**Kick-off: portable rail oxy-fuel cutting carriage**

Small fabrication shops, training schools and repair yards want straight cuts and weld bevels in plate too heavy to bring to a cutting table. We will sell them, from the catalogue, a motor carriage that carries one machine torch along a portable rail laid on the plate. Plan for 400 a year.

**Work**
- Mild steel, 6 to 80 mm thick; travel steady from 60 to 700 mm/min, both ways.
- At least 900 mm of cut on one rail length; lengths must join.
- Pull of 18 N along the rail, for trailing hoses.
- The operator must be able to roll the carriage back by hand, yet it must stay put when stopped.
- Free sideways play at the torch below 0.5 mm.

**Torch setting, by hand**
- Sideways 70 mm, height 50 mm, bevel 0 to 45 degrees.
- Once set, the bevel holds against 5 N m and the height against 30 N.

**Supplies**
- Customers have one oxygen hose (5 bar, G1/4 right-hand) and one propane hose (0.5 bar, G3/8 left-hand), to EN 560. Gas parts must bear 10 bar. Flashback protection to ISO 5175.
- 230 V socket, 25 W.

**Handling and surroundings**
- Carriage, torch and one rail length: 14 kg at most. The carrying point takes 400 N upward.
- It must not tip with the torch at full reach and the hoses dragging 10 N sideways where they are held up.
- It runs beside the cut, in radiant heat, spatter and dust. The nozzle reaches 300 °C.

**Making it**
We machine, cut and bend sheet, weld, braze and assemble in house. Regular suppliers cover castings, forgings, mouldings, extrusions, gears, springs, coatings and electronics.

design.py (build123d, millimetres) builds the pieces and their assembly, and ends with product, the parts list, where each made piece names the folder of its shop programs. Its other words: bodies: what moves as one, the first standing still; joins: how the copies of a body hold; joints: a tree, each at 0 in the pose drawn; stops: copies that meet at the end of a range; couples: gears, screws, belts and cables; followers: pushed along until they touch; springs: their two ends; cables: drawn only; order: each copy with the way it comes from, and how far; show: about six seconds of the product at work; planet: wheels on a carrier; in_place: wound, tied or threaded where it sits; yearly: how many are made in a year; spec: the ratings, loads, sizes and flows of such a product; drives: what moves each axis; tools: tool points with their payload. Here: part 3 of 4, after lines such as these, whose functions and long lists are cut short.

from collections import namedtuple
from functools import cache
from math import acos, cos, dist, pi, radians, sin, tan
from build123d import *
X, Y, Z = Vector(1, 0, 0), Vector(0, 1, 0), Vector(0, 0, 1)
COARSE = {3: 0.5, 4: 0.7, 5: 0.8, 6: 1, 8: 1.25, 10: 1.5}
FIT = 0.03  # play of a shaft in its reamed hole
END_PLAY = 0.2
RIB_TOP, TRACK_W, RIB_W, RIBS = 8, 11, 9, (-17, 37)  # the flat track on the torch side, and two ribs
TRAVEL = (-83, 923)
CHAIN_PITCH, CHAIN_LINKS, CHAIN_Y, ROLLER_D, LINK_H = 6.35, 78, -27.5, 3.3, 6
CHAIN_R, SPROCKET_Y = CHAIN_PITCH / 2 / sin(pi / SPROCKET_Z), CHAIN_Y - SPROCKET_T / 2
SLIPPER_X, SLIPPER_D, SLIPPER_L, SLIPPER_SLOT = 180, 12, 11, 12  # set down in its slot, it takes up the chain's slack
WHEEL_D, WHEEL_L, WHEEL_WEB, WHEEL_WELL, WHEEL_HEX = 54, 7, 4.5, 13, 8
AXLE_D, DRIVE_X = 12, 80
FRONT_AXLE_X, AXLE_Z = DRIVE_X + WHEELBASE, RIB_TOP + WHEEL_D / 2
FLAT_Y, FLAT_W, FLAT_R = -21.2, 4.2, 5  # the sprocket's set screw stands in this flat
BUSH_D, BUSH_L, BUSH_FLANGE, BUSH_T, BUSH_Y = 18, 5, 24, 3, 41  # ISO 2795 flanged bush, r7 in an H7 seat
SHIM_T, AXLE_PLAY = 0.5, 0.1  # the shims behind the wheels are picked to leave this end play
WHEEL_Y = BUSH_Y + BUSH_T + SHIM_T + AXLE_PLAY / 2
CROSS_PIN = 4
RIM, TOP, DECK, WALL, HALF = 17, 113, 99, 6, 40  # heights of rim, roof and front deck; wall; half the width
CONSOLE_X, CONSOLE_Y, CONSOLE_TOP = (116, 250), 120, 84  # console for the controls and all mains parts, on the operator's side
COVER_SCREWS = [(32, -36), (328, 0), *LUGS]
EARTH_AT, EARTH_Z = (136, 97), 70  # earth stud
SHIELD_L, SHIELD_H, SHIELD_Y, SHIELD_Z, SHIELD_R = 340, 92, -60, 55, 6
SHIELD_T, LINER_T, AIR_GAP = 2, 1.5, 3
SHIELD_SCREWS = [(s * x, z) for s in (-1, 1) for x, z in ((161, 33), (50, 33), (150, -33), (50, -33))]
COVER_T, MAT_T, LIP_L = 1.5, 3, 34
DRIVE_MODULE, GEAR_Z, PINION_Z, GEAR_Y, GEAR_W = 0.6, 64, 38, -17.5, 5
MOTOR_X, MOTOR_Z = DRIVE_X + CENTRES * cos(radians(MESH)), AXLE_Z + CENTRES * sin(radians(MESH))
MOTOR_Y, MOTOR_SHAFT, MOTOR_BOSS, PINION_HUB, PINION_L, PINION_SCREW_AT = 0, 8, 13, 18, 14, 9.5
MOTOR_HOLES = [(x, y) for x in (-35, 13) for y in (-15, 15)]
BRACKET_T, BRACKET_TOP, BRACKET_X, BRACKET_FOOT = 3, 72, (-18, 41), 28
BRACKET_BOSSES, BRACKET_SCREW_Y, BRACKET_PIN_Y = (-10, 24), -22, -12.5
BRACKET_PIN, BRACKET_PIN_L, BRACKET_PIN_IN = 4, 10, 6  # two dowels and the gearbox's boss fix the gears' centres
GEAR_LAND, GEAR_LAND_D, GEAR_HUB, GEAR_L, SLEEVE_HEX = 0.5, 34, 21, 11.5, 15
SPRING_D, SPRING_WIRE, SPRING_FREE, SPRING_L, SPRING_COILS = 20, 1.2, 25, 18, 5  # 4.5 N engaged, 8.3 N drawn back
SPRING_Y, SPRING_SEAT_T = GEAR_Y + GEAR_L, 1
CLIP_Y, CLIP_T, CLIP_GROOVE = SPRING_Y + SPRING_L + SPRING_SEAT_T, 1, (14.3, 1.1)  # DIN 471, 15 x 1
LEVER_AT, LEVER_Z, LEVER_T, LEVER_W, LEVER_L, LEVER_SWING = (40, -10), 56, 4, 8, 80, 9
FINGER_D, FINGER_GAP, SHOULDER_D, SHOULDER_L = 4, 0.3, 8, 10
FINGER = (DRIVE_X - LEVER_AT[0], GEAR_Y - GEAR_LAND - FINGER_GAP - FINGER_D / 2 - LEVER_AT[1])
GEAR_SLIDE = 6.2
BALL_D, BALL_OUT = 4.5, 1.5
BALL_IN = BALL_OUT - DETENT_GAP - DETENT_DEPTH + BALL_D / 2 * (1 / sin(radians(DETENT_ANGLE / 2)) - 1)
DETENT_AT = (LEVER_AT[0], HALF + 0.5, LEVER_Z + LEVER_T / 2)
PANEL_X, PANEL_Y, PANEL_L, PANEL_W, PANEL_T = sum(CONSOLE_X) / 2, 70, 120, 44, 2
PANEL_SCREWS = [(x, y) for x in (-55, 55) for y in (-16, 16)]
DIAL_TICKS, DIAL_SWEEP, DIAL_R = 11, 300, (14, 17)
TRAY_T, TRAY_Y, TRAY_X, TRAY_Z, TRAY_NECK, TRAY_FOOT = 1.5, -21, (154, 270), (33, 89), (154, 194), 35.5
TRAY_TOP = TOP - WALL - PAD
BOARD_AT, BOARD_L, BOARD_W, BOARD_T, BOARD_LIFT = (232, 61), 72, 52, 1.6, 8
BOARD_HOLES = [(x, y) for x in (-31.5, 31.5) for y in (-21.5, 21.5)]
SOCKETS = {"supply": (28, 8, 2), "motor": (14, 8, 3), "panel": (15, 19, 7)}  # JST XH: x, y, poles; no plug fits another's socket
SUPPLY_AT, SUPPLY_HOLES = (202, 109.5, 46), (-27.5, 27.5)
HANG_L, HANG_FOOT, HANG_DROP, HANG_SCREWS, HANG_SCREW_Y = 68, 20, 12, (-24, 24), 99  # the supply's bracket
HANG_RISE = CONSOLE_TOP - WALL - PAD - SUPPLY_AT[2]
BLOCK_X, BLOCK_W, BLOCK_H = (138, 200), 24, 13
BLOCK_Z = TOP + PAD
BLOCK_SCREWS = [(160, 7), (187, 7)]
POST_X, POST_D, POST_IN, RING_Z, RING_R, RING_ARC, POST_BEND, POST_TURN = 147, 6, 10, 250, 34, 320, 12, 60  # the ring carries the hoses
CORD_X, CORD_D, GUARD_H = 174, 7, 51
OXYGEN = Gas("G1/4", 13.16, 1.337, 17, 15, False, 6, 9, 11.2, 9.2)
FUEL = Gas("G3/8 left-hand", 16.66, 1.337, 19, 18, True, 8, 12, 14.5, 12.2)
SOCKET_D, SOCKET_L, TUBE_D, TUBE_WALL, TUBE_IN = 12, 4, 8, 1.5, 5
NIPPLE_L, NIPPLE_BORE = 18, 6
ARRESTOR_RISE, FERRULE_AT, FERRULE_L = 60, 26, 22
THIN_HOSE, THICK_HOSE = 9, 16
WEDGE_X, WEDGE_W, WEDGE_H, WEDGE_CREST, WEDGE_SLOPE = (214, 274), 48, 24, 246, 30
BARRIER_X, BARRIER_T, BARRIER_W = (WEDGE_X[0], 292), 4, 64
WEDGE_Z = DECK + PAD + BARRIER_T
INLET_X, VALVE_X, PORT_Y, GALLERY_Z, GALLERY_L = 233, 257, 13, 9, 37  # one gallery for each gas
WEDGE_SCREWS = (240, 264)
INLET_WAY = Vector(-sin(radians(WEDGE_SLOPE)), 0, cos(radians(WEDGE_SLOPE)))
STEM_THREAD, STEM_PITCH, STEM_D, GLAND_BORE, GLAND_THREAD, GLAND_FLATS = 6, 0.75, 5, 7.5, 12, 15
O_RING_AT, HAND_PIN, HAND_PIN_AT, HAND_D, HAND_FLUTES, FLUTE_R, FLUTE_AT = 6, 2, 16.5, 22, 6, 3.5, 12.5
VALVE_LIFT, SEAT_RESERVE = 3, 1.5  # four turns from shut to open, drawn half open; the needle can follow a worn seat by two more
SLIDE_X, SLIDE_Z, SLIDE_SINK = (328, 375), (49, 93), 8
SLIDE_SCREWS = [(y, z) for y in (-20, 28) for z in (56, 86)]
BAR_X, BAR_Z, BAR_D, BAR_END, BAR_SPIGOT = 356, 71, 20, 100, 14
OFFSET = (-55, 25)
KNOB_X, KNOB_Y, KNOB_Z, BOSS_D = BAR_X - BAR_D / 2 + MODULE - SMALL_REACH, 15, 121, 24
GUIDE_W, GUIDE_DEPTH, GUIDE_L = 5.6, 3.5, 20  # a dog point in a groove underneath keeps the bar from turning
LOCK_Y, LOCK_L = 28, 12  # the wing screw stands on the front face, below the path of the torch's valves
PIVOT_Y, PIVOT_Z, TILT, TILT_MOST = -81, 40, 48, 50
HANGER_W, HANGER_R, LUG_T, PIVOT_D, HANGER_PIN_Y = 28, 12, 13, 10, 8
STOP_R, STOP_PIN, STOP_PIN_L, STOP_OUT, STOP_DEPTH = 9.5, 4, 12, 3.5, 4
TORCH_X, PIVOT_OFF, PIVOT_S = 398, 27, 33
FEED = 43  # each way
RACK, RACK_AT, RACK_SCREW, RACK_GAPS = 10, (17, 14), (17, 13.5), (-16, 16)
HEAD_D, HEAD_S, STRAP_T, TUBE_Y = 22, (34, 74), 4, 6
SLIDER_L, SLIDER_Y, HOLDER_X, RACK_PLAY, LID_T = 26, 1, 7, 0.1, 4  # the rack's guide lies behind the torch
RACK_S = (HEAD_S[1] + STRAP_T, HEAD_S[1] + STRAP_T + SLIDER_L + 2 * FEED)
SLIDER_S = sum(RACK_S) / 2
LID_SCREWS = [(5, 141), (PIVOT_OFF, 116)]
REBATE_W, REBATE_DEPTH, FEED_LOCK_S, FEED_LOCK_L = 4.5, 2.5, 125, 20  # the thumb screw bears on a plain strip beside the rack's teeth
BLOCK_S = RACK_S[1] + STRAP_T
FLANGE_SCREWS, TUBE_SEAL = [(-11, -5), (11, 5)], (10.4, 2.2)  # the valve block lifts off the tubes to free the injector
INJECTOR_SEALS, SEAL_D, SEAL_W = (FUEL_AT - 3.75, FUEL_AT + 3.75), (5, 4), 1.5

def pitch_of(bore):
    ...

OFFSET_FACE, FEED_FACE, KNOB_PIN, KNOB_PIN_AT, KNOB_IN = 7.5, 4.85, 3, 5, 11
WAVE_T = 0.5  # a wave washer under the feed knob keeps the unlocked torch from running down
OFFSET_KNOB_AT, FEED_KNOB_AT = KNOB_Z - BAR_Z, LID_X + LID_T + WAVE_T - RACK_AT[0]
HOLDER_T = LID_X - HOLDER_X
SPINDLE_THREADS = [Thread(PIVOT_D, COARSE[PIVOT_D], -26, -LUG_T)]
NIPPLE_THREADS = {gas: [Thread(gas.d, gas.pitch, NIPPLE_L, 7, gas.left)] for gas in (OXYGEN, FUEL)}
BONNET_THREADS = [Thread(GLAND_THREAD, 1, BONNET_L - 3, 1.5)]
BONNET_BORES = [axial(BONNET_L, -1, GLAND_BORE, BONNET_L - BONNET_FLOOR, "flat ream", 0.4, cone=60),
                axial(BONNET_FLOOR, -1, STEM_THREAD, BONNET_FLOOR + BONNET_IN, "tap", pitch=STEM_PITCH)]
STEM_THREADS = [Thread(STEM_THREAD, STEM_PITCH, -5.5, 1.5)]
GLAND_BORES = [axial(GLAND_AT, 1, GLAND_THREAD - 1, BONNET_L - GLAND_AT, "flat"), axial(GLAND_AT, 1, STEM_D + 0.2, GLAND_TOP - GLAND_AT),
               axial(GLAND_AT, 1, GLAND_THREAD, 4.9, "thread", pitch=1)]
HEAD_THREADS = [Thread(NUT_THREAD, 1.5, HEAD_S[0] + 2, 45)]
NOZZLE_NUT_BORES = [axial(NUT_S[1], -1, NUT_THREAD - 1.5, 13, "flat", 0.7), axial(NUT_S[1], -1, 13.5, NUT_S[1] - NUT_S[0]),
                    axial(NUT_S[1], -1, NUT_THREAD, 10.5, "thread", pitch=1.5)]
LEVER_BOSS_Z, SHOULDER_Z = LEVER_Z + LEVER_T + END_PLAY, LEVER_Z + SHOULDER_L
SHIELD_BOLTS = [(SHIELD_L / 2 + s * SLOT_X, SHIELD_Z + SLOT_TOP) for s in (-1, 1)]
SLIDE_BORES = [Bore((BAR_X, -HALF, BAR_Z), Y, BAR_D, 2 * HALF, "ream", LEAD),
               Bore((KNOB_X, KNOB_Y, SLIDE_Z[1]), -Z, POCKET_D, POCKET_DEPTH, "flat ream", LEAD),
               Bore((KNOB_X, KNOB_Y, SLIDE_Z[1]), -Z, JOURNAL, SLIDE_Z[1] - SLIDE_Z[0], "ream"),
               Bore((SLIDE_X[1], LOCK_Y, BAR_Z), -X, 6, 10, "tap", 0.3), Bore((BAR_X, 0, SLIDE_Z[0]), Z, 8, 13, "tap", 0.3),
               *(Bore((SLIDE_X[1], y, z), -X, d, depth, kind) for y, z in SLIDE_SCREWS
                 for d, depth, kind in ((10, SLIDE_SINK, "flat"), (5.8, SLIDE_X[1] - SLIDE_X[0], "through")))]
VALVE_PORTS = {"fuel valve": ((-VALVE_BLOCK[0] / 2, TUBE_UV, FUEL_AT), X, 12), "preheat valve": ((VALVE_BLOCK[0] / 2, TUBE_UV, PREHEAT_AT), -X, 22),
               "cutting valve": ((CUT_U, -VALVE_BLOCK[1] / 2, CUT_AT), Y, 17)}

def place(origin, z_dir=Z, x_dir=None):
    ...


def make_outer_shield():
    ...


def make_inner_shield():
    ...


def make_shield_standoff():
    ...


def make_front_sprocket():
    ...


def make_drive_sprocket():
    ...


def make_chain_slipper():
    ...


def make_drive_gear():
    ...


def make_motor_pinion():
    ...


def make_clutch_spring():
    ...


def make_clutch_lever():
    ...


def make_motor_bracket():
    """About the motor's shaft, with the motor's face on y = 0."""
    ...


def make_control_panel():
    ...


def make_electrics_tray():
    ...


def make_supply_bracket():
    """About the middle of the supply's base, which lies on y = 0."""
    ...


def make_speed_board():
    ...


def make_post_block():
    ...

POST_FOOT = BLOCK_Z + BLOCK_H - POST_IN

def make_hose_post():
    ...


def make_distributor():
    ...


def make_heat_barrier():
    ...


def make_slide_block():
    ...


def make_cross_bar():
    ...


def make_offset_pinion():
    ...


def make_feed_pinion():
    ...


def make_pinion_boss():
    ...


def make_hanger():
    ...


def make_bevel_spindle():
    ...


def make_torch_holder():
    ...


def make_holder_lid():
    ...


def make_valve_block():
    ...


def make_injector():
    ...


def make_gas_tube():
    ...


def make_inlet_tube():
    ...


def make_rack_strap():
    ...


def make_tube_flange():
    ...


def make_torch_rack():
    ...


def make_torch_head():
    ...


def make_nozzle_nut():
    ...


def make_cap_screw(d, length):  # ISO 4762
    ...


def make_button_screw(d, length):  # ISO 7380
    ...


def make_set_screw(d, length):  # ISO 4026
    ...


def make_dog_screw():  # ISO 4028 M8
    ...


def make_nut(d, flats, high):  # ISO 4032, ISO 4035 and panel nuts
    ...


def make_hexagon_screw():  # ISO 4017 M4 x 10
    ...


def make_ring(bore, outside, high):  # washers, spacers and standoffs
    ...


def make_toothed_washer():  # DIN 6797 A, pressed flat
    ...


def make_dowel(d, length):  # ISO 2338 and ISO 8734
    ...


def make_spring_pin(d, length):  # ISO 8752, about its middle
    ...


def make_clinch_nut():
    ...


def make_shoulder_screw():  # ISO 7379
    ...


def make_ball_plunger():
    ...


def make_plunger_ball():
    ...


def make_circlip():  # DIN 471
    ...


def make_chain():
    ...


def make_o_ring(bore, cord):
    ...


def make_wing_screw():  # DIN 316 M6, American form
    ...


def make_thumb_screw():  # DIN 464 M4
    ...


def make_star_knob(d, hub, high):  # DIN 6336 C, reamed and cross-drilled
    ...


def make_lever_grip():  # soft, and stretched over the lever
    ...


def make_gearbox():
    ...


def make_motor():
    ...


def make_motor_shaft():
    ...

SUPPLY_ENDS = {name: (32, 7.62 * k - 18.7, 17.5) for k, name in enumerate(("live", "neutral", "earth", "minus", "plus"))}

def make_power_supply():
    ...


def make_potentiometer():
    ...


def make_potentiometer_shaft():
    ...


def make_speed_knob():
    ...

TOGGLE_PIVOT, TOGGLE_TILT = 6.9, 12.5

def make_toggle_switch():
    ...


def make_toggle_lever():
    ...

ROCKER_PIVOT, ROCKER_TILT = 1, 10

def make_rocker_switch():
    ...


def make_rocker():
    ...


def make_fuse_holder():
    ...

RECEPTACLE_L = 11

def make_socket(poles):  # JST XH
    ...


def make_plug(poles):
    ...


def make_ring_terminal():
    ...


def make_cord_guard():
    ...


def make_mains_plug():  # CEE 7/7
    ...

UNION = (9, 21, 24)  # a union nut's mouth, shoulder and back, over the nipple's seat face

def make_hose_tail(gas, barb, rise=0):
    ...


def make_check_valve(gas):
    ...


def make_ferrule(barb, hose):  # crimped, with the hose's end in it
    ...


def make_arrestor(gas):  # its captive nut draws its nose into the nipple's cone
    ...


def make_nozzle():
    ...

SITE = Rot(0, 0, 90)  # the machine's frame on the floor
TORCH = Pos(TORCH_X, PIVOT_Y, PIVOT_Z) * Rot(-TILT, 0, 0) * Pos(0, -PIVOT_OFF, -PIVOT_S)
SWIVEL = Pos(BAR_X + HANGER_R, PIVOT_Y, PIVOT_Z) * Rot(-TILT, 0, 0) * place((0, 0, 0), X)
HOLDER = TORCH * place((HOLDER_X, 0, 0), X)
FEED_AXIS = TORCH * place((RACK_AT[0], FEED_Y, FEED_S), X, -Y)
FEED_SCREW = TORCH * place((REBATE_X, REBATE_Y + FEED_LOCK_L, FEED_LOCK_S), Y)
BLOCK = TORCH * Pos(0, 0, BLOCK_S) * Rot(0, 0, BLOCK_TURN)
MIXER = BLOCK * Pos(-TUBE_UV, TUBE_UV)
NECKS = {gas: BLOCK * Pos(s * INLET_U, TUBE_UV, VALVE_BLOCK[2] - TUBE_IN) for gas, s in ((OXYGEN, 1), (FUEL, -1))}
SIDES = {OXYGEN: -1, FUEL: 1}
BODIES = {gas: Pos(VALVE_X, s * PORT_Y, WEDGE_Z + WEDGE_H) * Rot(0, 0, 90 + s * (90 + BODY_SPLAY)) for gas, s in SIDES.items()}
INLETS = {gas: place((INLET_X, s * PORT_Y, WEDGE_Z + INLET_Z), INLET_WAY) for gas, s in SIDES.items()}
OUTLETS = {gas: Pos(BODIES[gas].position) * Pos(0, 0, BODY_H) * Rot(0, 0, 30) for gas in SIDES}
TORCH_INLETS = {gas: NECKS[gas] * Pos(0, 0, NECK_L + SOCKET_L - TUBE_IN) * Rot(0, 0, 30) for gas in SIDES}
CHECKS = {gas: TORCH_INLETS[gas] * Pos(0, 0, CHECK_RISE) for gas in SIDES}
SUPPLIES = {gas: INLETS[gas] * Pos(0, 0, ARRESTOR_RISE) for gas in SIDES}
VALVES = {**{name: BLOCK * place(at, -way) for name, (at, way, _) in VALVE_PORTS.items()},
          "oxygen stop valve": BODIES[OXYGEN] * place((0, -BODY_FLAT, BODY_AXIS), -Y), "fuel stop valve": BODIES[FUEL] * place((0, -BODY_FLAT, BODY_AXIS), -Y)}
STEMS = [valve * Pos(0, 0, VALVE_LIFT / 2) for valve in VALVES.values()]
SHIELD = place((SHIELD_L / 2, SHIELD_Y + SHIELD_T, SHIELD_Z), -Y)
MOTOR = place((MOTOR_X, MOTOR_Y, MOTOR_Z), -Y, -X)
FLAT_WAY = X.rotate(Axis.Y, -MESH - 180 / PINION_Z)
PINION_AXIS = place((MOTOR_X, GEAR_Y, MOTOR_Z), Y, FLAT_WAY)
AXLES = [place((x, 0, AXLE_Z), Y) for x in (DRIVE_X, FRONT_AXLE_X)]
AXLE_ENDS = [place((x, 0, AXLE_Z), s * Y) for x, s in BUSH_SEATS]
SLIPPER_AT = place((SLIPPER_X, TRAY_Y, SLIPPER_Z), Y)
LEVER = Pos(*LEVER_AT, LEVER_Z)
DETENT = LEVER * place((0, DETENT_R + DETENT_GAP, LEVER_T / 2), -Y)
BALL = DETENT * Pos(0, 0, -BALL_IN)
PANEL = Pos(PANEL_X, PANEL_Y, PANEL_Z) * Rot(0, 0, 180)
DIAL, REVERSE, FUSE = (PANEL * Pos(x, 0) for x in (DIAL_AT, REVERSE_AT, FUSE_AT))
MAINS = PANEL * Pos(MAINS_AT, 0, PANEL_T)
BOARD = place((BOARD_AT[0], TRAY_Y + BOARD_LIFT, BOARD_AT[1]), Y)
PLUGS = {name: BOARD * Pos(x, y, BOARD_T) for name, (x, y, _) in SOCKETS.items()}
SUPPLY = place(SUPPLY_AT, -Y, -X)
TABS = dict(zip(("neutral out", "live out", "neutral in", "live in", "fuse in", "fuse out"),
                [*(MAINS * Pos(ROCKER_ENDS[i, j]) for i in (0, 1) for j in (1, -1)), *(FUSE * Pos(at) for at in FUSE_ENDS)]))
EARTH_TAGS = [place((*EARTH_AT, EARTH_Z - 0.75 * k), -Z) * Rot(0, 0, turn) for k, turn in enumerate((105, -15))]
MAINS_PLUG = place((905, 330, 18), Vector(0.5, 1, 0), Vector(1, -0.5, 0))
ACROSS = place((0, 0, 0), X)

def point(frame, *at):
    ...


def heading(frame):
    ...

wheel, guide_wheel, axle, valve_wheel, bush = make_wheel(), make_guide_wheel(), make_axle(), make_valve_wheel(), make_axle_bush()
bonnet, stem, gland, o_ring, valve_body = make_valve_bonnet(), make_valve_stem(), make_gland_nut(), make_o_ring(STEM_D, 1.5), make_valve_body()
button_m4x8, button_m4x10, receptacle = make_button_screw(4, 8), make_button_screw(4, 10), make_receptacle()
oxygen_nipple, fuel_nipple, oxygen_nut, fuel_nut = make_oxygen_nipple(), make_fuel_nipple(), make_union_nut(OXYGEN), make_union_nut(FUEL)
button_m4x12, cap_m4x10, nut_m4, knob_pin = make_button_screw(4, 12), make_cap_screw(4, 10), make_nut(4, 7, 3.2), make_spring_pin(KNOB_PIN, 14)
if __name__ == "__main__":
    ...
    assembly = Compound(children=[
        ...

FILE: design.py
        *[SITE * place((x, y, RIM - MAT_T - COVER_T), -Z) * button_m4x12 for x, y in COVER_SCREWS],  # Cover screw
        SITE * SHIELD * make_outer_shield(),  # Outer shield-1
        SITE * SHIELD * Pos(0, 0, -AIR_GAP - LINER_T) * make_inner_shield(),  # Inner shield-1
        *[SITE * SHIELD * Pos(x, z, -AIR_GAP) * make_ring(4.3, 8, AIR_GAP) for x, z in SHIELD_SCREWS],  # Shield spacer
        *[SITE * SHIELD * Pos(x, z, SHIELD_T) * button_m4x10 for x, z in SHIELD_SCREWS],  # Shield screw
        *[SITE * SHIELD * place((x, z, -AIR_GAP - LINER_T), -Z) * nut_m4 for x, z in SHIELD_SCREWS],  # Shield nut
        *[SITE * place((x, -HALF, z), -Y) * make_shield_standoff() for x, z in SHIELD_BOLTS],  # Shield standoff
        *[SITE * place((x, SHIELD_Y, z), -Y) * make_ring(6.4, 12, 1.6) for x, z in SHIELD_BOLTS],  # Shield washer
        *[SITE * place((x, SHIELD_Y - 1.6, z), -Y) * make_button_screw(6, 30) for x, z in SHIELD_BOLTS],  # Shield bolt
        *[SITE * at * Pos(0, 0, BUSH_Y) * bush for at in AXLE_ENDS],  # Axle bush
        *[SITE * at * axle for at in AXLES],  # Axle
        *[SITE * at * Pos(0, 0, WHEEL_Y - SHIM_T) * make_ring(AXLE_D, 18, SHIM_T) for at in AXLE_ENDS],  # Wheel shim
        *[SITE * at * Pos(0, 0, WHEEL_Y) * wheel for at in AXLE_ENDS[::2]],  # Wheel
        *[SITE * at * Pos(0, 0, WHEEL_Y) * guide_wheel for at in AXLE_ENDS[1::2]],  # Guide wheel
        *[SITE * at * Pos(0, 0, WHEEL_Y + WHEEL_WEB) * make_ring(4.3, 12, 1) for at in AXLE_ENDS],  # Wheel washer
        *[SITE * at * Pos(0, 0, WHEEL_Y + WHEEL_WEB + 1) * button_m4x10 for at in AXLE_ENDS],  # Wheel screw
        SITE * AXLES[0] * Pos(0, 0, SPROCKET_Y) * make_drive_sprocket(),  # Drive sprocket-1
        SITE * AXLES[1] * Pos(0, 0, SPROCKET_Y) * make_front_sprocket(),  # Front sprocket-1
        *[SITE * at * place((0, FLAT_R + 4, FLAT_Y), Y) * make_set_screw(4, 4) for at in AXLES],  # Sprocket set screw
        SITE * AXLES[0] * Pos(0, 0, CHAIN_Y) * make_chain(),  # Chain-1
        SITE * SLIPPER_AT * Pos(0, 0, -SLIPPER_L) * make_chain_slipper(),  # Chain slipper-1
        SITE * SLIPPER_AT * Pos(0, 0, TRAY_T) * make_ring(4.3, 9, 0.8),  # Slipper washer-1
        SITE * SLIPPER_AT * Pos(0, 0, TRAY_T + 0.8) * make_hexagon_screw(),  # Slipper screw-1
        SITE * AXLES[0] * Pos(0, 0, GEAR_Y) * make_drive_gear(),  # Drive gear-1
        SITE * AXLES[0] * Pos(0, 0, SPRING_Y) * make_clutch_spring(),  # Clutch spring-1
        SITE * AXLES[0] * Pos(0, 0, SPRING_Y + SPRING_L) * make_ring(SLEEVE_HEX, 21, SPRING_SEAT_T),  # Spring seat washer-1
        SITE * AXLES[0] * Pos(0, 0, CLIP_Y) * make_circlip(),  # Circlip-1
        SITE * LEVER * make_clutch_lever(),  # Clutch lever-1
        SITE * LEVER * Pos(*FINGER, -10.2) * make_dowel(FINGER_D, 14),  # Clutch finger-1
        SITE * LEVER * place((19 - LEVER_L, 0, LEVER_T / 2), -X) * make_lever_grip(),  # Lever grip-1
        SITE * place((*LEVER_AT, SHOULDER_Z), -Z) * make_shoulder_screw(),  # Lever screw-1
        SITE * DETENT * make_ball_plunger(),  # Ball plunger-1
        SITE * BALL * make_plunger_ball(),  # Plunger ball-1
        SITE * place(DETENT_AT, Y) * make_nut(8, 13, 4),  # Plunger nut-1
        SITE * Pos(MOTOR_X, MOTOR_Y, MOTOR_Z) * make_motor_bracket(),  # Motor bracket-1
        *[SITE * place((MOTOR_X + x, BRACKET_PIN_Y, BRACKET_TOP + BRACKET_PIN_IN), -Z) * make_dowel(BRACKET_PIN, BRACKET_PIN_L) for x in BRACKET_BOSSES],  # Bracket pin
        *[SITE * place((MOTOR_X + x, BRACKET_SCREW_Y, BRACKET_TOP - BRACKET_T), -Z) * make_cap_screw(5, 12) for x in BRACKET_BOSSES],  # Bracket screw
        SITE * MOTOR * make_gearbox(),  # Worm gearbox-1
        SITE * MOTOR * make_motor(),  # Motor-1
        SITE * place(MOTOR.position, -Y, FLAT_WAY) * make_motor_shaft(),  # Motor shaft-1
        *[SITE * MOTOR * Pos(x, y, BRACKET_T) * button_m4x8 for x, y in MOTOR_HOLES],  # Motor screw
        SITE * PINION_AXIS * make_motor_pinion(),  # Motor pinion-1
        SITE * PINION_AXIS * place((8, 0, PINION_SCREW_AT), X) * make_set_screw(4, 5),  # Pinion set screw-1
        SITE * PANEL * make_control_panel(),  # Control panel-1

        *[SITE * PANEL * Pos(x, y, PANEL_T) * button_m4x8 for x, y in PANEL_SCREWS],  # Panel screw
        SITE * DIAL * make_potentiometer(),  # Potentiometer-1
        SITE * DIAL * make_potentiometer_shaft(),  # Potentiometer shaft-1
        SITE * DIAL * Pos(0, 0, PANEL_T) * make_nut(7, 10, 2.5),  # Potentiometer nut-1
        SITE * DIAL * Pos(0, 0, 5.5) * make_speed_knob(),  # Speed knob-1
        SITE * DIAL * place((9.5, 0, 12), X) * make_set_screw(4, 8),  # Set screw-1
        SITE * REVERSE * make_toggle_switch(),  # Direction switch-1
        SITE * REVERSE * Pos(0, 0, TOGGLE_PIVOT) * Rot(0, TOGGLE_TILT, 0) * make_toggle_lever(),  # Direction toggle-1
        SITE * MAINS * make_rocker_switch(),  # Mains switch-1
        SITE * MAINS * Pos(0, 0, ROCKER_PIVOT) * Rot(0, ROCKER_TILT, 0) * make_rocker(),  # Mains rocker-1
        SITE * REVERSE * Pos(0, 0, PANEL_T) * make_nut(6, 8, 2),  # Switch nut-1
        SITE * FUSE * make_fuse_holder(),  # Fuse holder-1
        SITE * FUSE * place((0, 0, 0), -Z, Y) * make_nut(12, 15, 3),  # Fuse holder nut-1
        *[SITE * at * receptacle for at in TABS.values()],  # Push-on terminal
        SITE * make_electrics_tray(),  # Electrics tray-1
        *[SITE * BOARD * Pos(x, y, -BOARD_LIFT) * make_ring(3, 4.2, BOARD_LIFT) for x, y in BOARD_HOLES],  # Board standoff
        SITE * BOARD * make_speed_board(),  # Speed board-1
        *[SITE * BOARD * Pos(x, y, BOARD_T) * make_button_screw(3, 6) for x, y in BOARD_HOLES],  # Board screw
        SITE * PLUGS["supply"] * make_socket(2),  # Supply socket-1
        SITE * PLUGS["supply"] * make_plug(2),  # Supply plug-1
        SITE * PLUGS["motor"] * make_socket(3),  # Motor socket-1
        SITE * PLUGS["motor"] * make_plug(3),  # Motor plug-1
        SITE * PLUGS["panel"] * make_socket(7),  # Panel socket-1
        SITE * PLUGS["panel"] * make_plug(7),  # Panel plug-1
        SITE * Pos(SUPPLY_AT) * make_supply_bracket(),  # Supply bracket-1
        *[SITE * place((SUPPLY_AT[0] + x, HANG_SCREW_Y, SUPPLY_AT[2] + HANG_RISE - TRAY_T), -Z) * make_clinch_nut() for x in HANG_SCREWS],  # Clinch nut
        *[SITE * Pos(SUPPLY_AT[0] + x, HANG_SCREW_Y, CONSOLE_TOP - 1) * make_cap_screw(5, 10) for x in HANG_SCREWS],  # Console screw
        SITE * SUPPLY * make_power_supply(),  # Power supply-1
        *[SITE * SUPPLY * place((x, 0, -TRAY_T), -Z) * make_button_screw(3, 3) for x in SUPPLY_HOLES],  # Supply screw
        *[SITE * at * make_ring_terminal() for at in EARTH_TAGS],  # Earth terminal
        SITE * place((*EARTH_AT, EARTH_Z - 1.5), -Z) * make_toothed_washer(),  # Toothed washer-1
        SITE * place((*EARTH_AT, EARTH_Z - 2), -Z) * make_cap_screw(4, 8),  # Earth screw-1
        SITE * Pos(0, 0, BLOCK_Z) * make_post_block(),  # Post block-1
        *[SITE * place((x, y, TRAY_TOP - TRAY_T), -Z) * make_cap_screw(5, 16) for x, y in BLOCK_SCREWS],  # Post block screw
        SITE * Pos(POST_X, 0, POST_FOOT) * Rot(0, 0, POST_TURN) * make_hose_post(),  # Hose post-1
        SITE * place((POST_X, -POST_D / 2 - 8, BLOCK_Z + 7), -Y) * make_set_screw(4, 8),  # Set screw-2
        SITE * Pos(CORD_X, 0, BLOCK_Z + BLOCK_H) * make_cord_guard(),  # Cord gland-1
        SITE * MAINS_PLUG * make_mains_plug(),  # Mains plug-1
        SITE * Pos(0, 0, WEDGE_Z - BARRIER_T) * make_heat_barrier(),  # Heat barrier-1
        SITE * Pos(0, 0, WEDGE_Z) * make_distributor(),  # Distributor-1
        *[SITE * place((x, 0, DECK - WALL + 1), -Z) * make_cap_screw(5, 20) for x in WEDGE_SCREWS],  # Distributor screw
        *[SITE * place((WEDGE_X[1], s * PORT_Y, WEDGE_Z + GALLERY_Z), X) * make_set_screw(8, 8) for s in (-1, 1)],  # Gallery plug
        *[SITE * at * valve_body for at in BODIES.values()],  # Valve body
        *[SITE * at[OXYGEN] * oxygen_nipple for at in (INLETS, OUTLETS, TORCH_INLETS)],  # Oxygen nipple
        *[SITE * at[FUEL] * fuel_nipple for at in (INLETS, OUTLETS, TORCH_INLETS)],  # Fuel nipple
        SITE * INLETS[OXYGEN] * make_arrestor(OXYGEN),  # Oxygen arrestor-1
        SITE * INLETS[FUEL] * make_arrestor(FUEL),  # Fuel arrestor-1
        SITE * INLETS[OXYGEN] * oxygen_nut,  # Oxygen arrestor nut-1
        SITE * INLETS[FUEL] * fuel_nut,  # Fuel arrestor nut-1
        *[SITE * at[OXYGEN] * oxygen_nut for at in (OUTLETS, TORCH_INLETS, SUPPLIES)],  # Oxygen union
        *[SITE * at[FUEL] * fuel_nut for at in (OUTLETS, TORCH_INLETS, SUPPLIES)],  # Fuel union
        SITE * OUTLETS[OXYGEN] * make_hose_tail(OXYGEN, 5.5),  # Oxygen hose tail-1
        SITE * OUTLETS[FUEL] * make_hose_tail(FUEL, 5.5),  # Fuel hose tail-1
        SITE * TORCH_INLETS[OXYGEN] * make_check_valve(OXYGEN),  # Oxygen check valve-1
        SITE * TORCH_INLETS[FUEL] * make_check_valve(FUEL),  # Fuel check valve-1
        *[SITE * at[gas] * make_ferrule(5.5, THIN_HOSE) for gas in SIDES for at in (OUTLETS, CHECKS)],  # Torch hose ferrule
        SITE * SUPPLIES[OXYGEN] * make_hose_tail(OXYGEN, 9),  # Oxygen supply tail-1
        SITE * SUPPLIES[FUEL] * make_hose_tail(FUEL, 9),  # Fuel supply tail-1
        *[SITE * at * make_ferrule(9, THICK_HOSE) for at in SUPPLIES.values()],  # Supply hose ferrule
        *[SITE * at * bonnet for at in VALVES.values()],  # Valve bonnet
        *[SITE * at * gland for at in VALVES.values()],  # Gland nut
        *[SITE * at * stem for at in STEMS],  # Valve stem
        *[SITE * at * Pos(0, 0, O_RING_AT) * o_ring for at in STEMS],  # Stem O-ring
        *[SITE * at * Pos(0, 0, HAND_PIN_AT) * ACROSS * make_spring_pin(HAND_PIN, 10) for at in STEMS],  # Valve pin
        SITE * STEMS[0] * valve_wheel,  # Fuel valve wheel-1
        SITE * STEMS[2] * valve_wheel,  # Cutting valve wheel-1
        *[SITE * STEMS[k] * valve_wheel for k in (1, 3, 4)],  # Valve wheel
        SITE * make_slide_block(),  # Slide block-1
        *[SITE * place((SLIDE_X[1] - SLIDE_SINK, y, z), X) * make_cap_screw(5, 50) for y, z in SLIDE_SCREWS],  # Slide block screw
        SITE * place((BAR_X, 0, BAR_Z - BAR_D / 2 + GUIDE_DEPTH - END_PLAY - GUIDE_L), -Z) * make_dog_screw(),  # Guide screw-1
        SITE * place((BAR_X, 0, SLIDE_Z[0]), -Z) * make_nut(8, 13, 4),  # Guide nut-1
        SITE * place((BAR_X + BAR_D / 2 - FIT + LOCK_L, LOCK_Y, BAR_Z), X) * make_wing_screw(),  # Offset lock screw-1
        SITE * Pos(KNOB_X, KNOB_Y, SLIDE_Z[1]) * make_pinion_boss(),  # Pinion boss-1
        SITE * Pos(KNOB_X, KNOB_Y, BAR_Z) * make_offset_pinion(),  # Offset pinion-1
        SITE * Pos(KNOB_X, KNOB_Y, KNOB_Z) * make_star_knob(40, 13, 24),  # Offset knob-1
        SITE * Pos(KNOB_X, KNOB_Y, KNOB_Z + KNOB_PIN_AT) * ACROSS * knob_pin,  # Knob pin-1
        SITE * place((BAR_X, 0, BAR_Z), Y) * make_cross_bar(),  # Cross bar-1
        SITE * Pos(BAR_X, PIVOT_Y, PIVOT_Z) * make_hanger(),  # Hanger-1
        SITE * Pos(BAR_X, PIVOT_Y + HANGER_PIN_Y, BAR_Z) * ACROSS * make_spring_pin(CROSS_PIN, 2 * HANGER_R),  # Hanger pin-1
        SITE * place((BAR_X, PIVOT_Y - HANGER_W / 2, BAR_Z), -Y) * make_ring(6.4, 18, 1.6),  # End washer-1
        SITE * place((BAR_X, PIVOT_Y - HANGER_W / 2 - 1.6, BAR_Z), -Y) * make_button_screw(6, 12),  # End screw-1
        SITE * SWIVEL * make_bevel_spindle(),  # Bevel spindle-1
        SITE * SWIVEL * Pos(0, -STOP_R, -STOP_OUT) * make_dowel(STOP_PIN, STOP_PIN_L),  # Bevel stop pin-1
        SITE * SWIVEL * place((0, 0, -LUG_T), -Z) * make_ring(10.5, 20, 2),  # Bevel washer-1
        SITE * SWIVEL * place((0, 0, -LUG_T - 2), -Z) * make_nut(10, 16, 8.4),  # Bevel nut-1
        SITE * HOLDER * make_torch_holder(),  # Torch holder-1
        SITE * HOLDER * place((PIVOT_OFF, PIVOT_S + 2.3, HOLDER_T / 2), Y) * make_spring_pin(CROSS_PIN, 20),  # Holder pin-1
        SITE * HOLDER * Pos(0, 0, HOLDER_T) * make_holder_lid(),  # Holder lid-1
        *[SITE * HOLDER * Pos(x, y, HOLDER_T + LID_T) * cap_m4x10 for x, y in LID_SCREWS],  # Lid screw
        SITE * FEED_SCREW * make_thumb_screw(),  # Feed lock screw-1
        SITE * FEED_AXIS * make_feed_pinion(),  # Feed pinion-1
        SITE * FEED_AXIS * Pos(0, 0, FEED_KNOB_AT - WAVE_T) * make_ring(8.4, 16, WAVE_T),  # Wave washer-1
        SITE * FEED_AXIS * Pos(0, 0, FEED_KNOB_AT) * make_star_knob(25, 9, 17),  # Feed knob-1
        SITE * FEED_AXIS * Pos(0, 0, FEED_KNOB_AT + KNOB_PIN_AT) * ACROSS * knob_pin,  # Knob pin-2
        SITE * TORCH * make_torch_rack(),  # Torch rack-1
        SITE * TORCH * Pos(0, 0, HEAD_S[1]) * make_rack_strap(),  # Rack strap-1
        SITE * TORCH * Pos(0, 0, RACK_S[1]) * make_tube_flange(),  # Tube flange-1
        *[SITE * BLOCK * place((u, v, -STRAP_T), -Z) * cap_m4x10 for u, v in FLANGE_SCREWS],  # Flange screw
        *[SITE * TORCH * Pos(0, s * TUBE_Y, BLOCK_S + TUBE_SEAL[1] / 2) * make_o_ring(TUBE_D, 1.5) for s in (-1, 1)],  # Tube O-ring
        SITE * MIXER * make_injector(),  # Injector-1
        SITE * MIXER * Pos(0, 0, INJECTOR_SEALS[0]) * make_o_ring(SEAL_D[0], 1),  # Throat O-ring-1
        SITE * MIXER * Pos(0, 0, INJECTOR_SEALS[1]) * make_o_ring(SEAL_D[1], 1),  # Jet O-ring-1
        *[SITE * TORCH * place((*RACK_SCREW, s), way) * cap_m4x10 for s, way in ((HEAD_S[1], -Z), (BLOCK_S, Z))],  # Rack screw
        SITE * TORCH * make_torch_head(),  # Torch head-1
        *[SITE * TORCH * Pos(0, s * TUBE_Y, HEAD_S[1] - TUBE_IN) * make_gas_tube() for s in (-1, 1)],  # Gas tube
        SITE * BLOCK * make_valve_block(),  # Valve block-1
        *[SITE * at * make_inlet_tube() for at in NECKS.values()],  # Inlet tube
        SITE * TORCH * make_nozzle(),  # Nozzle-1
        SITE * TORCH * make_nozzle_nut(),  # Nozzle nut-1
    ])


def made(name, material, finish, threads=(), bores=(), folder=None):
    listed = [{"male": True, "d": t.d, "pitch": t.pitch, "from": [0, 0, t.start], "to": [0, 0, t.end]} for t in threads]
    listed += [female(b.d, pitch_of(b), list(b.at), list(Vector(b.at) + b.way * b.depth)) for b in bores if b.kind in ("tap", "thread")]
    return name, {"folder": folder or name.lower().replace(" ", "_"), "material": material, "finish": finish, **({"threads": listed} if listed else {})}


def bought(name, what, material=None, finish=None, grams=None, *threads, **more):
    words = {"bought": what, "material": material, "finish": finish, "grams": grams, "threads": list(threads), **more}
    return name, {key: value for key, value in words.items() if value}


def female(d, pitch, start, end, **more):
    start, end = (at if isinstance(at, list) else [0, 0, at] for at in (start, end))
    return {"male": False, "d": d, "pitch": pitch, "from": start, "to": end, **more}


def male(*sizes, **more):
    return {**female(*sizes, **more), "male": True}


def gas_parts(word, gas):
    inside = female(gas.d, gas.pitch, UNION[0], UNION[1], left=gas.left)
    arrestor = f"flashback arrestor with check valve, {word.lower()}, {gas.name}, ISO 5175"
    return [bought(f"{word} union", f"union nut {gas.name}, EN 560", "brass", "brass", 18, inside),
            bought(f"{word} hose tail", f"hose tail 5 mm for a {gas.name} nut, EN 560", "brass", "brass", 12 if gas.left else 7),
            bought(f"{word} supply tail", f"hose tail 9 mm for a {gas.name} nut, EN 560", "brass", "brass", 17 if gas.left else 11),
            bought(f"{word} check valve", f"hose check valve with 5 mm tail for a {gas.name} nut, ISO 5175-2", "brass", "brass", 18 if gas.left else 10),
            bought(f"{word} arrestor", arrestor, "brass", "brass", 117, male(gas.d, gas.pitch, ARRESTOR_RISE + NIPPLE_L, ARRESTOR_RISE + 7, left=gas.left)),
            bought(f"{word} arrestor nut", arrestor, "brass", "brass", 18, inside)]


def copies(name, *numbers):
    return [f"{name}-{k}" for k in (numbers if len(numbers) > 1 else range(1, numbers[0] + 1))]


def site(at):
    return point(SITE, *at)


def put(names, way=None, travel=30, path=()):
    step = {"put": [names] if isinstance(names, str) else names, **({"path": [site(move) for move in path]} if path else {})}
    return step if way is None else {**step, "from": site(way), "travel": travel}


def group(name, *steps):
    return {"group": name, "steps": list(steps)}


def joint(name, kind, on, at, axis, span=None, **more):
    return {"name": name, "type": kind, "on": on, "moves": more.pop("moves", name), "at": site(at), "axis": site(axis), **({"range": list(span)} if span else {}), **more}


def cable(d, finish, *stations):
    """A cable through points on the carriage, or (body, point, direction); plain points lie smoothly between their neighbours."""
    stations = [s if isinstance(s[0], str) else ("carriage", s, None) for s in stations]
    spots = [Vector(*s[1]) for s in stations]
    legs = [(b - a).normalized() for a, b in zip(spots, spots[1:])]
    ways = [(a + b).normalized() for a, b in zip([legs[0], *legs], [*legs, legs[-1]])]
    return {"d": d, "finish": finish, "through": [[body, site(at), site(smooth if way is None else way)] for (body, at, way), smooth in zip(stations, ways)]}


def end(at, way):
    return "carriage", at, way


def hose_end(frame, way=1, body="carriage"):
    return body, point(frame, 0, 0, FERRULE_AT + FERRULE_L), Vector(*heading(frame)) * way


def hose_mouth(frame):
    return point(frame, 0, 0, FERRULE_AT + FERRULE_L / 2)


def flow(gas, bar, inlet, outlet, valve):
    return {"of": gas, "bar": bar, "in": site(inlet), "out": site(outlet), "open": {valve: OPEN}, "shut": {valve: SHUT}}


def pole(name, k):
    return point(PLUGS[name], 2.5 * (k - (SOCKETS[name][2] - 1) / 2), 0, 9.8)


BRASS, STEEL, SHEET, ALLOY = "brass C360", "free-cutting steel 11SMnPb30", "galvanised steel DX51D", "aluminium 6061-T6"
GREY = "#c4c8cb paint"
HAND_WHEELS = ["Fuel valve wheel-1", "Valve wheel-1", "Cutting valve wheel-1", "Valve wheel-2", "Valve wheel-3"]
UP_TORCH = Vector(*heading(TORCH))
WORDS = ("Oxygen", "Fuel")
HOSE_ENDS = [(f"{word} {tail}-1", f"{word} union-{n}", ferrule, way) for k, word in enumerate(WORDS) for n, (tail, ferrule, way) in enumerate((
    ("hose tail", f"Torch hose ferrule-{2 * k + 1}", Z), ("check valve", f"Torch hose ferrule-{2 * k + 2}", UP_TORCH),
    ("supply tail", f"Supply hose ferrule-{k + 1}", INLET_WAY)), 1)]
ROLL = pi * WHEEL_D / 360  # travel for a degree of the wheels
OPEN, SHUT = (s * 180 * VALVE_LIFT / STEM_PITCH for s in (1, -1))
CORE, LEAD_WIRE, CORD_END, CORD_WAY = 2, 1.4, (156, 42, 66), Vector(-1, 2, 0)
BOARD_SOCKETS, BOARD_PLUGS = ([f"{name.title()} {kind}-1" for name in SOCKETS] for kind in ("socket", "plug"))


def tab(name, way):
    return end(point(TABS[name], 0, 0, -RECEPTACLE_L), way * Z)


def terminal(name, way):
    return end(point(SUPPLY, *SUPPLY_ENDS[name]), way)


def wheel_set(k):
    ends = [name for piece in ("Wheel shim", "Wheel washer", "Wheel screw") for name in copies(piece, 2 * k - 1, 2 * k)]
    return [f"Axle-{k}", f"Wheel-{k}", f"Guide wheel-{k}", f"Sprocket set screw-{k}", *ends]


def wheel_steps(name, way, *ends):
    return [put(names, way) for names in (copies("Wheel shim", *ends), copies(name, 2), copies("Wheel washer", *ends), copies("Wheel screw", *ends))]


def valve_steps(*numbers):
    steps = []
    for k in numbers:
        out, across = heading(STEMS[k - 1]), heading(STEMS[k - 1] * ACROSS)
        steps += [group(f"stem {k}", put(f"Valve stem-{k}"), put(f"Stem O-ring-{k}", out, 20)), put(f"@stem {k}", out, 26),
                  put(f"Gland nut-{k}", out, 22), put(HAND_WHEELS[k - 1], out, 12), put(f"Valve pin-{k}", across, 11)]
    return steps


product = {
    "name": "Portable rail oxy-fuel cutting carriage",
    "yearly": 400,
    "pieces": dict([
        made("Rail", "aluminium 6063-T6", "anodised aluminium"),
        made("Rail stop", ALLOY, "anodised aluminium"),
        made("Housing", "aluminium A356", GREY),
        made("Handle", "aluminium A356", "#2e2a2f paint"),
        made("Bottom cover", SHEET, "zinc steel"),
        made("Outer shield", "copper", "copper"),
        made("Inner shield", "stainless steel 304", "stainless steel"),
        made("Shield standoff", "stainless steel 303", "stainless steel"),
        made("Wheel", STEEL, "zinc steel"),
        made("Guide wheel", STEEL, "zinc steel"),
        made("Axle", "steel C45", "blackened steel"),
        made("Drive sprocket", "steel C45", "blackened steel"),
        made("Front sprocket", "steel C45", "blackened steel"),
        made("Chain slipper", BRASS, "brass"),
        made("Drive gear", "phosphor bronze", "bronze"),
        made("Motor pinion", "steel C45", "blackened steel"),
        made("Clutch spring", "spring steel", "steel"),
        made("Clutch lever", "structural steel S355", "zinc steel"),
        made("Motor bracket", "mild steel S235", "zinc steel"),
        made("Control panel", "phenolic laminate", "black plastic"),
        made("Electrics tray", SHEET, "zinc steel"),
        made("Supply bracket", SHEET, "zinc steel"),
        made("Speed board", "FR4", "green plastic"),
        made("Post block", ALLOY, "anodised aluminium"),
        made("Hose post", "stainless steel 304", "stainless steel"),
        made("Heat barrier", "phenolic laminate", "#3c3a34 plastic"),
        made("Distributor", BRASS, "brass"),
        made("Valve body", BRASS, "brass"),
        made("Oxygen nipple", BRASS, "brass", NIPPLE_THREADS[OXYGEN]),
        made("Fuel nipple", BRASS, "brass", NIPPLE_THREADS[FUEL]),
        made("Valve bonnet", BRASS, "brass", BONNET_THREADS, BONNET_BORES),
        made("Gland nut", BRASS, "brass", bores=GLAND_BORES),
        made("Valve stem", "stainless steel 303", "stainless steel", STEM_THREADS),
        made("Valve wheel", BRASS, "brass"),
        made("Fuel valve wheel", BRASS, "#7a2c24 paint", folder="valve_wheel"),
        made("Cutting valve wheel", BRASS, "#b4c8d6 paint", folder="valve_wheel"),
        made("Slide block", ALLOY, "anodised aluminium", bores=SLIDE_BORES),
        made("Pinion boss", BRASS, "nickel"),
        made("Offset pinion", "steel C45", "blackened steel"),
        made("Cross bar", "steel C45", "blackened steel"),
        made("Hanger", BRASS, "brass"),
        made("Bevel spindle", "steel C45", "yellow zinc steel", SPINDLE_THREADS),
        made("Torch holder", BRASS, "brass"),
        made("Holder lid", "brass C260", "brass"),
        made("Feed pinion", "steel C45", "blackened steel"),
        made("Torch rack", "stainless steel 303", "stainless steel"),
        made("Rack strap", "brass C260", "brass"),
        made("Tube flange", "brass C260", "brass"),
        made("Injector", BRASS, "brass"),
        made("Torch head", BRASS, "brass", HEAD_THREADS),
        made("Gas tube", "brass C260", "brass"),
        made("Inlet tube", "brass C260", "brass"),
        made("Valve block", BRASS, "brass"),
        made("Nozzle nut", BRASS, "brass", bores=NOZZLE_NUT_BORES),
        bought("Rail pin", "grooved pin ISO 8741 5 x 30", "stainless steel", "stainless steel", 4.6),
        bought("Rail stop screw", "ISO4762 M4x10"),
        bought("Handle screw", "ISO4762 M6x20"),
        bought("Bonding screw", "ISO7380 M5x6", finish="zinc steel"),
        bought("Insulating board", "mineral millboard 3 mm, asbestos-free, 1000 C, cut to size", "ceramic fibre", "#c9c5ba paint", 105),
        bought("Cover screw", "ISO7380 M4x12"),
        bought("Shield spacer", "aluminium round spacer M4 x 3, plain, outside 8", "aluminium", "aluminium", 0.3),
        bought("Shield screw", "ISO7380 M4x10", finish="stainless steel"),
        bought("Shield nut", "ISO4032 M4"),
        bought("Shield washer", "ISO7089 M6"),
        bought("Shield bolt", "ISO7380 M6x30", finish="stainless steel"),
        bought("Axle bush", "flanged sintered bush 12 x 18 x 8, flange 24 x 3", "sintered bronze SINT-A50, oil-soaked", "bronze", 11.4),
        bought("Wheel shim", "shim ring 12 x 18 x 0.5, steel, DIN 988", "steel", "steel", 0.55),
        bought("Wheel washer", "large or penny washer ISO7093 M4, 12 x 1, zinc steel", "steel", "zinc steel", 0.8),
        bought("Wheel screw", "ISO7380 M4x10"),
        bought("Sprocket set screw", "ISO4026 M4x4"),
        bought("Chain", f"roller chain 04C-1, simplex, {CHAIN_LINKS} pitches, with connecting link", "steel", "steel", 69),
        bought("Slipper washer", "ISO7089 M4"),
        bought("Slipper screw", "ISO4017 M4x10"),
        bought("Hanger pin", "slotted spring pin ISO 8752 4 x 24", "spring steel", "blackened steel", 1.4),
        bought("Holder pin", "slotted spring pin ISO 8752 4 x 20", "spring steel", "blackened steel", 1.2),
        bought("Knob pin", "slotted spring pin ISO 8752 3 x 14", "spring steel", "blackened steel", 0.5),
        bought("Valve pin", "slotted spring pin ISO 8752 2 x 10", "spring steel", "blackened steel", 0.15),
        bought("Spring seat washer", "shim ring 15 x 21 x 1, steel, DIN 988", "steel", "steel", 1.3),
        bought("Circlip", "shaft circlip DIN 471 15 x 1, groove 14.3 x 1.1", "spring steel", "blackened steel", 0.7, flexible=True),
        bought("Clutch finger", "ISO2338 4x14"),
        bought("Bevel stop pin", "hardened dowel pin 4 m6 x 12, steel, ISO 8734", "hardened steel, 60 HRC", "ground steel", 1.2),
        bought("Lever grip", "push-on grip for 8 x 4 flat lever, 25 long", "PVC", "#d8492e plastic", 2),
        bought("Lever screw", "shoulder screw 8 x 10, M6, ISO 7379, 12.9", "alloy steel 12.9", "blackened steel", 11.1, male(6, 1, -2.6, -11)),
        bought("Ball plunger", PLUNGER := "ball plunger M8 x 16, slot, steel, 15 to 30 N", "mild steel", "blackened steel", 4.79, male(8, 1.25, -16, 0)),
        bought("Plunger ball", PLUNGER, "hardened steel", "hardened steel", 0.37),
        bought("Plunger nut", "ISO4035 M8"),
        bought("Clinch nut", "CLINCH M5"),
        bought("Console screw", "ISO4762 M5x10"),
        bought("Bracket pin", "ISO2338 4x10"),
        bought("Bracket screw", "ISO4762 M5x12"),
        bought("Worm gearbox", GEARMOTOR := "DC motor with worm gearbox 5840, 24 V 0.6 A, 10 rpm, 3.5 N m", "zinc alloy", "zinc alloy", 230,
               *(female(4, 0.7, [x, y, 0], [x, y, -6]) for x, y in MOTOR_HOLES)),
        bought("Motor", GEARMOTOR, "nickel steel", "nickel", 160),
        bought("Motor shaft", GEARMOTOR, "steel", "steel", 18.7),
        bought("Motor screw", "ISO7380 M4x8"),
        bought("Pinion set screw", "ISO4026 M4x5"),
        bought("Set screw", "ISO4026 M4x8"),
        bought("Panel screw", "ISO7380 M4x8"),
        bought("Potentiometer", POT := "panel potentiometer 10k linear 0.125 W with 6 mm D shaft", "zinc steel", "zinc steel", 6.5, male(7, 0.75, 1, 7)),
        bought("Potentiometer shaft", POT, "aluminium", "aluminium", 1.6),
        bought("Potentiometer nut", "panel nut M7 x 0.75", "brass", "nickel", 0.8, female(7, 0.75, 0, 2.5)),
        bought("Speed knob", "control knob for a set screw, 25 x 17, 6 mm shaft, aluminium", "aluminium", "black anodised aluminium", 20,
               female(4, 0.7, [3, 0, 6.5], [12.5, 0, 6.5])),
        bought("Direction switch", REVERSER := "miniature two-pole reversing toggle switch, centre off, 250 V 3 A", "brass", "nickel", 4, male(6, 0.75, 0.5, 9)),
        bought("Direction toggle", REVERSER, "brass", "chrome", 0.9),
        bought("Mains switch", ISOLATOR := "insulated two-pole mains rocker switch 21 x 24, snap-in, 250 V 6 A", "PA66", "black plastic", 4.9),
        bought("Mains rocker", ISOLATOR, "PA66", "black plastic", 1.6),
        bought("Switch nut", "panel nut M6 x 0.75", "brass", "nickel", 0.4, female(6, 0.75, 0, 2)),
        bought("Fuse holder", "panel fuse holder M12 with fuse 5 x 20, T 1 A 250 V", "thermoset plastic", "black plastic", 7, male(12, 1, -9, 1)),
        bought("Fuse holder nut", "panel nut M12 x 1", "brass", "nickel", 2, female(12, 1, 0, 3)),
        bought("Board standoff", "STANDOFF M3x8"),
        bought("Board screw", "ISO7380 M3x6"),
        bought("Push-on terminal", "fully insulated push-on crimp terminal 4.8 x 0.8, 1 mm2", "PA66, tinned brass", "red plastic", 0.6),
        *(part for name, (_, _, poles) in SOCKETS.items() for part in (
            bought(f"{name.title()} socket", f"board connector JST XH B{poles}B, 3 A", "PA66, tinned brass pins", "white plastic", poles / 10),
            bought(f"{name.title()} plug", f"crimp plug JST XHP-{poles}, 3 A", "PA66", "white plastic", poles / 10))),
        bought("Power supply", "enclosed power supply 24 V 25 W, 1.1 A, 78 x 51 x 28", "aluminium", "aluminium", 170,
               *(female(3, 0.5, [x, 0, 0], [x, 0, 2]) for x in SUPPLY_HOLES)),
        bought("Supply screw", "ISO7380 M3x3"),
        bought("Earth terminal", "insulated ring terminal for M4, 1 mm2", "copper, tinned", "tin", 0.6),
        bought("Toothed washer", "toothed lock washer DIN 6797 A 4.3", "spring steel", "zinc steel", 0.1),
        bought("Earth screw", "ISO4762 M4x8"),
        bought("Post block screw", "ISO4762 M5x16"),
        bought("Cord gland", "long-thread cable gland M12 x 1.5 with spiral bend guard, for a 7 mm cord", "PA6", "black plastic", 8, male(12, 1.5, 0, -BLOCK_H)),
        bought("Mains plug", "European mains plug CEE 7/7, 10 A, moulded on a rubber cord 3 x 0.75 mm2", "PVC", "black plastic", 45),
        bought("Distributor screw", "ISO4762 M5x20"),
        bought("Gallery plug", "taper screw plug DIN906 M8x1, brass, hexagon socket 4", "brass", "brass", 2.5, male(8, 1, 0, -8)),
        *gas_parts("Oxygen", OXYGEN), *gas_parts("Fuel", FUEL),
        bought("Torch hose ferrule", "crimp ferrule for 9 mm braided hose", "brass", "brass", 5),
        bought("Supply hose ferrule", "crimp ferrule for 16 mm rubber hose", "brass", "bronze", 10),
        bought("Stem O-ring", "ORING 5x1.5", "rubber FKM"),
        bought("Tube O-ring", "ORING 8x1.5", "rubber FKM"),
        bought("Throat O-ring", "ORING 5x1", "rubber FKM"),
        bought("Jet O-ring", "ORING 4x1", "rubber FKM"),
        bought("Flange screw", "ISO4762 M4x10"),
        bought("Slide block screw", "ISO4762 M5x50"),
        bought("Guide screw", "set screw with dog point ISO 4028 M8 x 20, 45H", "alloy steel 45H", "blackened steel", 5.5, male(8, 1.25, 0, 4.2 - GUIDE_L)),
        bought("Guide nut", "ISO4035 M8"),
        bought("Wave washer", "DIN137 M8"),
        bought("Offset lock screw", f"wing screw M6 x {LOCK_L}, DIN 316 American form", "steel 4.6", "zinc steel", 10, male(6, 1, -LOCK_L, 0)),
        bought("Feed lock screw", f"knurled thumb screw M4 x {FEED_LOCK_L}, DIN 464, brass", "brass", "brass", 10, male(4, 0.7, -FEED_LOCK_L, 0)),
        bought("Offset knob", "star knob 40, plain bush 8 H7, DIN 6336 C", "phenolic, steel bush", "black plastic", 22),
        bought("Feed knob", "star knob 25, plain bush 8 H7, DIN 6336 C", "phenolic, steel bush", "black plastic", 10),
        bought("End washer", "large washer ISO 7093 M6, brass", "brass", "brass", 3),
        bought("End screw", "ISO7380 M6x12", finish="brass"),
        bought("Bevel washer", "ISO7089 M10", finish="brass"),
        bought("Bevel nut", "ISO4032 M10", finish="brass"),
        bought("Lid screw", "ISO4762 M4x10"),
        bought("Rack screw", "ISO4762 M4x10"),
        bought("Nozzle", "two-seat cutting nozzle for premixed gas, 60 to 100 mm steel", "copper, chrome plated", "chrome", 30),
    ]),
    "bodies": {
        "rail": ["Rail-1", *copies("Rail pin", 2), *copies("Rail stop", 2), *copies("Rail stop screw", 2), "Mains plug-1"],
        "carriage": [
            "Housing-1", "Handle-1", *copies("Handle screw", 2), "Bonding screw-1", "Insulating board-1", "Bottom cover-1", *copies("Cover screw", 6),
            "Outer shield-1", "Inner shield-1", *copies("Shield spacer", 8), *copies("Shield screw", 8), *copies("Shield nut", 8),
            *copies("Shield standoff", 2), *copies("Shield washer", 2), *copies("Shield bolt", 2), *copies("Axle bush", 4),
            "Lever screw-1", "Ball plunger-1", "Plunger nut-1", "Motor bracket-1", *copies("Bracket pin", 2), *copies("Bracket screw", 2),
            "Chain-1", "Chain slipper-1", "Slipper washer-1", "Slipper screw-1", "Supply bracket-1", *copies("Clinch nut", 2), *copies("Console screw", 2),
            "Worm gearbox-1", "Motor-1", *copies("Motor screw", 4), "Control panel-1", *copies("Panel screw", 4), "Potentiometer-1", "Potentiometer nut-1",
            "Direction switch-1", "Mains switch-1", "Switch nut-1", "Fuse holder-1", "Fuse holder nut-1", "Electrics tray-1",
            *copies("Board standoff", 4), "Speed board-1", *copies("Board screw", 4), *BOARD_SOCKETS, *BOARD_PLUGS, *copies("Push-on terminal", len(TABS)),
            "Power supply-1", *copies("Supply screw", 2), *copies("Earth terminal", 2), "Toothed washer-1", "Earth screw-1",
            "Post block-1", *copies("Post block screw", 2), "Hose post-1", "Set screw-2", "Cord gland-1", "Heat barrier-1", "Distributor-1",
            *copies("Distributor screw", 2), *copies("Gallery plug", 2), *copies("Valve body", 2),
            *copies("Oxygen nipple", 2), *copies("Fuel nipple", 2), "Oxygen arrestor-1", "Fuel arrestor-1", "Oxygen arrestor nut-1", "Fuel arrestor nut-1",
            *(name for *names, way in HOSE_ENDS if way != UP_TORCH for name in names), *copies("Valve bonnet", 4, 5), *copies("Gland nut", 4, 5),
            "Slide block-1", *copies("Slide block screw", 4), "Guide screw-1", "Guide nut-1", "Pinion boss-1"],
        "drive axle": [*wheel_set(1), "Drive sprocket-1", "Clutch spring-1", "Spring seat washer-1", "Circlip-1"],
        "front axle": [*wheel_set(2), "Front sprocket-1"],
        "drive gear": ["Drive gear-1"],
        "motor shaft": ["Motor shaft-1", "Motor pinion-1", "Pinion set screw-1"],
        "detent ball": ["Plunger ball-1"],
        "clutch lever": ["Clutch lever-1", "Clutch finger-1", "Lever grip-1"],
        "speed dial": ["Potentiometer shaft-1", "Speed knob-1", "Set screw-1"],
        "direction toggle": ["Direction toggle-1"],
        "mains rocker": ["Mains rocker-1"],
        "offset lock": ["Offset lock screw-1"],
        "offset knob": ["Offset pinion-1", "Offset knob-1", "Knob pin-1"],
        "cross bar": ["Cross bar-1", "Hanger-1", "Hanger pin-1", "End washer-1", "End screw-1"],
        "holder": ["Bevel spindle-1", "Bevel stop pin-1", "Bevel washer-1", "Bevel nut-1", "Torch holder-1", "Holder pin-1", "Holder lid-1", *copies("Lid screw", 2)],
        "feed lock": ["Feed lock screw-1"],
        "feed knob": ["Feed pinion-1", "Feed knob-1", "Knob pin-2", "Wave washer-1"],
        "torch": ["Valve block-1", "Torch rack-1", "Rack strap-1", "Tube flange-1", *copies("Rack screw", 2), "Torch head-1", *copies("Gas tube", 2),
                  "Injector-1", "Throat O-ring-1", "Jet O-ring-1", *copies("Tube O-ring", 2), *copies("Flange screw", 2),
                  *copies("Inlet tube", 2), "Nozzle-1", "Nozzle nut-1", "Oxygen nipple-3", "Fuel nipple-3",
                  *(name for *names, way in HOSE_ENDS if way == UP_TORCH for name in names), *copies("Valve bonnet", 3), *copies("Gland nut", 3)],
        **{name: [f"Valve stem-{k}", f"Stem O-ring-{k}", f"Valve pin-{k}", HAND_WHEELS[k - 1]] for k, name in enumerate(VALVES, 1)},
    },
    # Bushes, grooved pins, spring pins and clinch parts bring their own interference and are drawn at nominal size
    # Thread locker on the lever, pinion, sprocket, wheel, motor, rack and shield screws is not listed
    "joins": [
        *([pin, "Rail-1", "press"] for pin in copies("Rail pin", 2)),
        *([bush, "Housing-1", "press"] for bush in copies("Axle bush", 4)),
        ["Mains switch-1", "Control panel-1", "snap"],
        *([f"Push-on terminal-{k}", "Fuse holder-1" if "fuse" in name else "Mains switch-1", "press"] for k, name in enumerate(TABS, 1)),
        *([pin, "Housing-1", "press"] for pin in copies("Bracket pin", 2)),
        ["Clutch finger-1", "Clutch lever-1", "press"], ["Lever grip-1", "Clutch lever-1", "press"],
        *([nut, "Supply bracket-1", "press"] for nut in copies("Clinch nut", 2)),
        *([standoff, "Electrics tray-1", "press"] for standoff in copies("Board standoff", 4)),
        *(join for socket, plug in zip(BOARD_SOCKETS, BOARD_PLUGS) for join in ([socket, "Speed board-1", "solder"], [plug, socket, "press"])),
        ["Pinion boss-1", "Slide block-1", "press"], ["Bevel stop pin-1", "Bevel spindle-1", "press"],
        *([pin, other, "press"] for pin, *others in (
            ("Knob pin-1", "Offset knob-1", "Offset pinion-1"), ("Knob pin-2", "Feed knob-1", "Feed pinion-1"),
            ("Hanger pin-1", "Hanger-1", "Cross bar-1"), ("Holder pin-1", "Torch holder-1", "Bevel spindle-1"),
            *((f"Valve pin-{k}", name, f"Valve stem-{k}") for k, name in enumerate(HAND_WHEELS, 1))) for other in others),
        *([ferrule, tail, "crimp"] for tail, _, ferrule, _ in HOSE_ENDS),
        # Hard solder: the gas joints are torch brazed with ISO 17672 Ag 145, which melts at 640 to 680 C; strap and flange on a gauge of the rack's length.
        *([name, base, "solder"] for base, *names in (
            ("Distributor-1", "Oxygen nipple-1", "Fuel nipple-1", *copies("Valve body", 2), *copies("Gallery plug", 2)),
            ("Valve body-1", "Oxygen nipple-2", "Valve bonnet-4"), ("Valve body-2", "Fuel nipple-2", "Valve bonnet-5"),
            ("Valve block-1", *copies("Inlet tube", 2), *copies("Valve bonnet", 3)),
            ("Inlet tube-1", "Oxygen nipple-3"), ("Inlet tube-2", "Fuel nipple-3"),
            *((base, *copies("Gas tube", 2)) for base in ("Torch head-1", "Rack strap-1", "Tube flange-1"))) for name in names),
    ],

    "joints": [
        # The range is the run on one length of rail; the rail stops meet the plain wheels just past it. Off the rail the axles turn without end
        joint("travel", "slide", "rail", (DRIVE_X, 0, RIB_TOP), X, TRAVEL, moves="carriage", lifts_off=True),
        joint("drive axle", "hinge", "carriage", (DRIVE_X, 0, AXLE_Z), Y, [x / ROLL for x in TRAVEL]),
        joint("front axle", "hinge", "carriage", (FRONT_AXLE_X, 0, AXLE_Z), Y),
        joint("motor shaft", "hinge", "carriage", MOTOR.position, Y),
        joint("clutch lever", "hinge", "carriage", LEVER.position, Z, (0, LEVER_SWING), holds_by=["Plunger ball-1", "Clutch lever-1"]),
        joint("detent ball", "slide", "carriage", BALL.position, Y, (-BALL_IN, BALL_OUT - BALL_IN)),
        joint("drive gear", "slide", "drive axle", (DRIVE_X, GEAR_Y, AXLE_Z), Y, (0, GEAR_SLIDE)),
        joint("speed dial", "hinge", "carriage", DIAL.position, -Z, (-DIAL_SWEEP / 2, DIAL_SWEEP / 2)),
        joint("direction toggle", "hinge", "carriage", point(REVERSE, 0, 0, TOGGLE_PIVOT), -Y, (-2 * TOGGLE_TILT, 0), holds_by=["Direction switch-1", "Direction toggle-1"]),
        joint("mains rocker", "hinge", "carriage", point(MAINS, 0, 0, ROCKER_PIVOT), -Y, (-2 * ROCKER_TILT, 0), holds_by=["Mains switch-1", "Mains rocker-1"]),
        joint("offset lock", "screw", "carriage", (SLIDE_X[1], LOCK_Y, BAR_Z), X, (0, 10 * 360), pitch=COARSE[6], comes_out=True),
        joint("offset", "slide", "carriage", (BAR_X, 0, BAR_Z), Y, OFFSET, moves="cross bar", after={"offset lock": 180},
              holds_by=["Offset lock screw-1", "Cross bar-1"]),
        joint("offset knob", "hinge", "carriage", (KNOB_X, KNOB_Y, BAR_Z), Z),
        # The bevel nut is slackened with a 16 mm spanner and tightened again; it has no joint of its own
        joint("bevel", "hinge", "cross bar", SWIVEL.position, X, (TILT - TILT_MOST, TILT), moves="holder", after={"feed lock": 180, "feed": FEED},
              holds_by=["Bevel washer-1", "Hanger-1"]),
        joint("feed lock", "screw", "holder", FEED_SCREW.position, heading(FEED_SCREW), (0, 27 * 360), pitch=COARSE[4], comes_out=True),
        joint("feed", "slide", "holder", point(TORCH, *RACK_AT, SLIDER_S), UP_TORCH, (-FEED, FEED), moves="torch", after={"feed lock": 180},
              holds_by=["Feed lock screw-1", "Torch rack-1"]),
        joint("feed knob", "hinge", "holder", FEED_AXIS.position, X),
        *(joint(name, "screw", "torch" if name in VALVE_PORTS else "carriage", at.position, heading(at), (SHUT, OPEN), pitch=STEM_PITCH) for name, at in VALVES.items()),
    ],
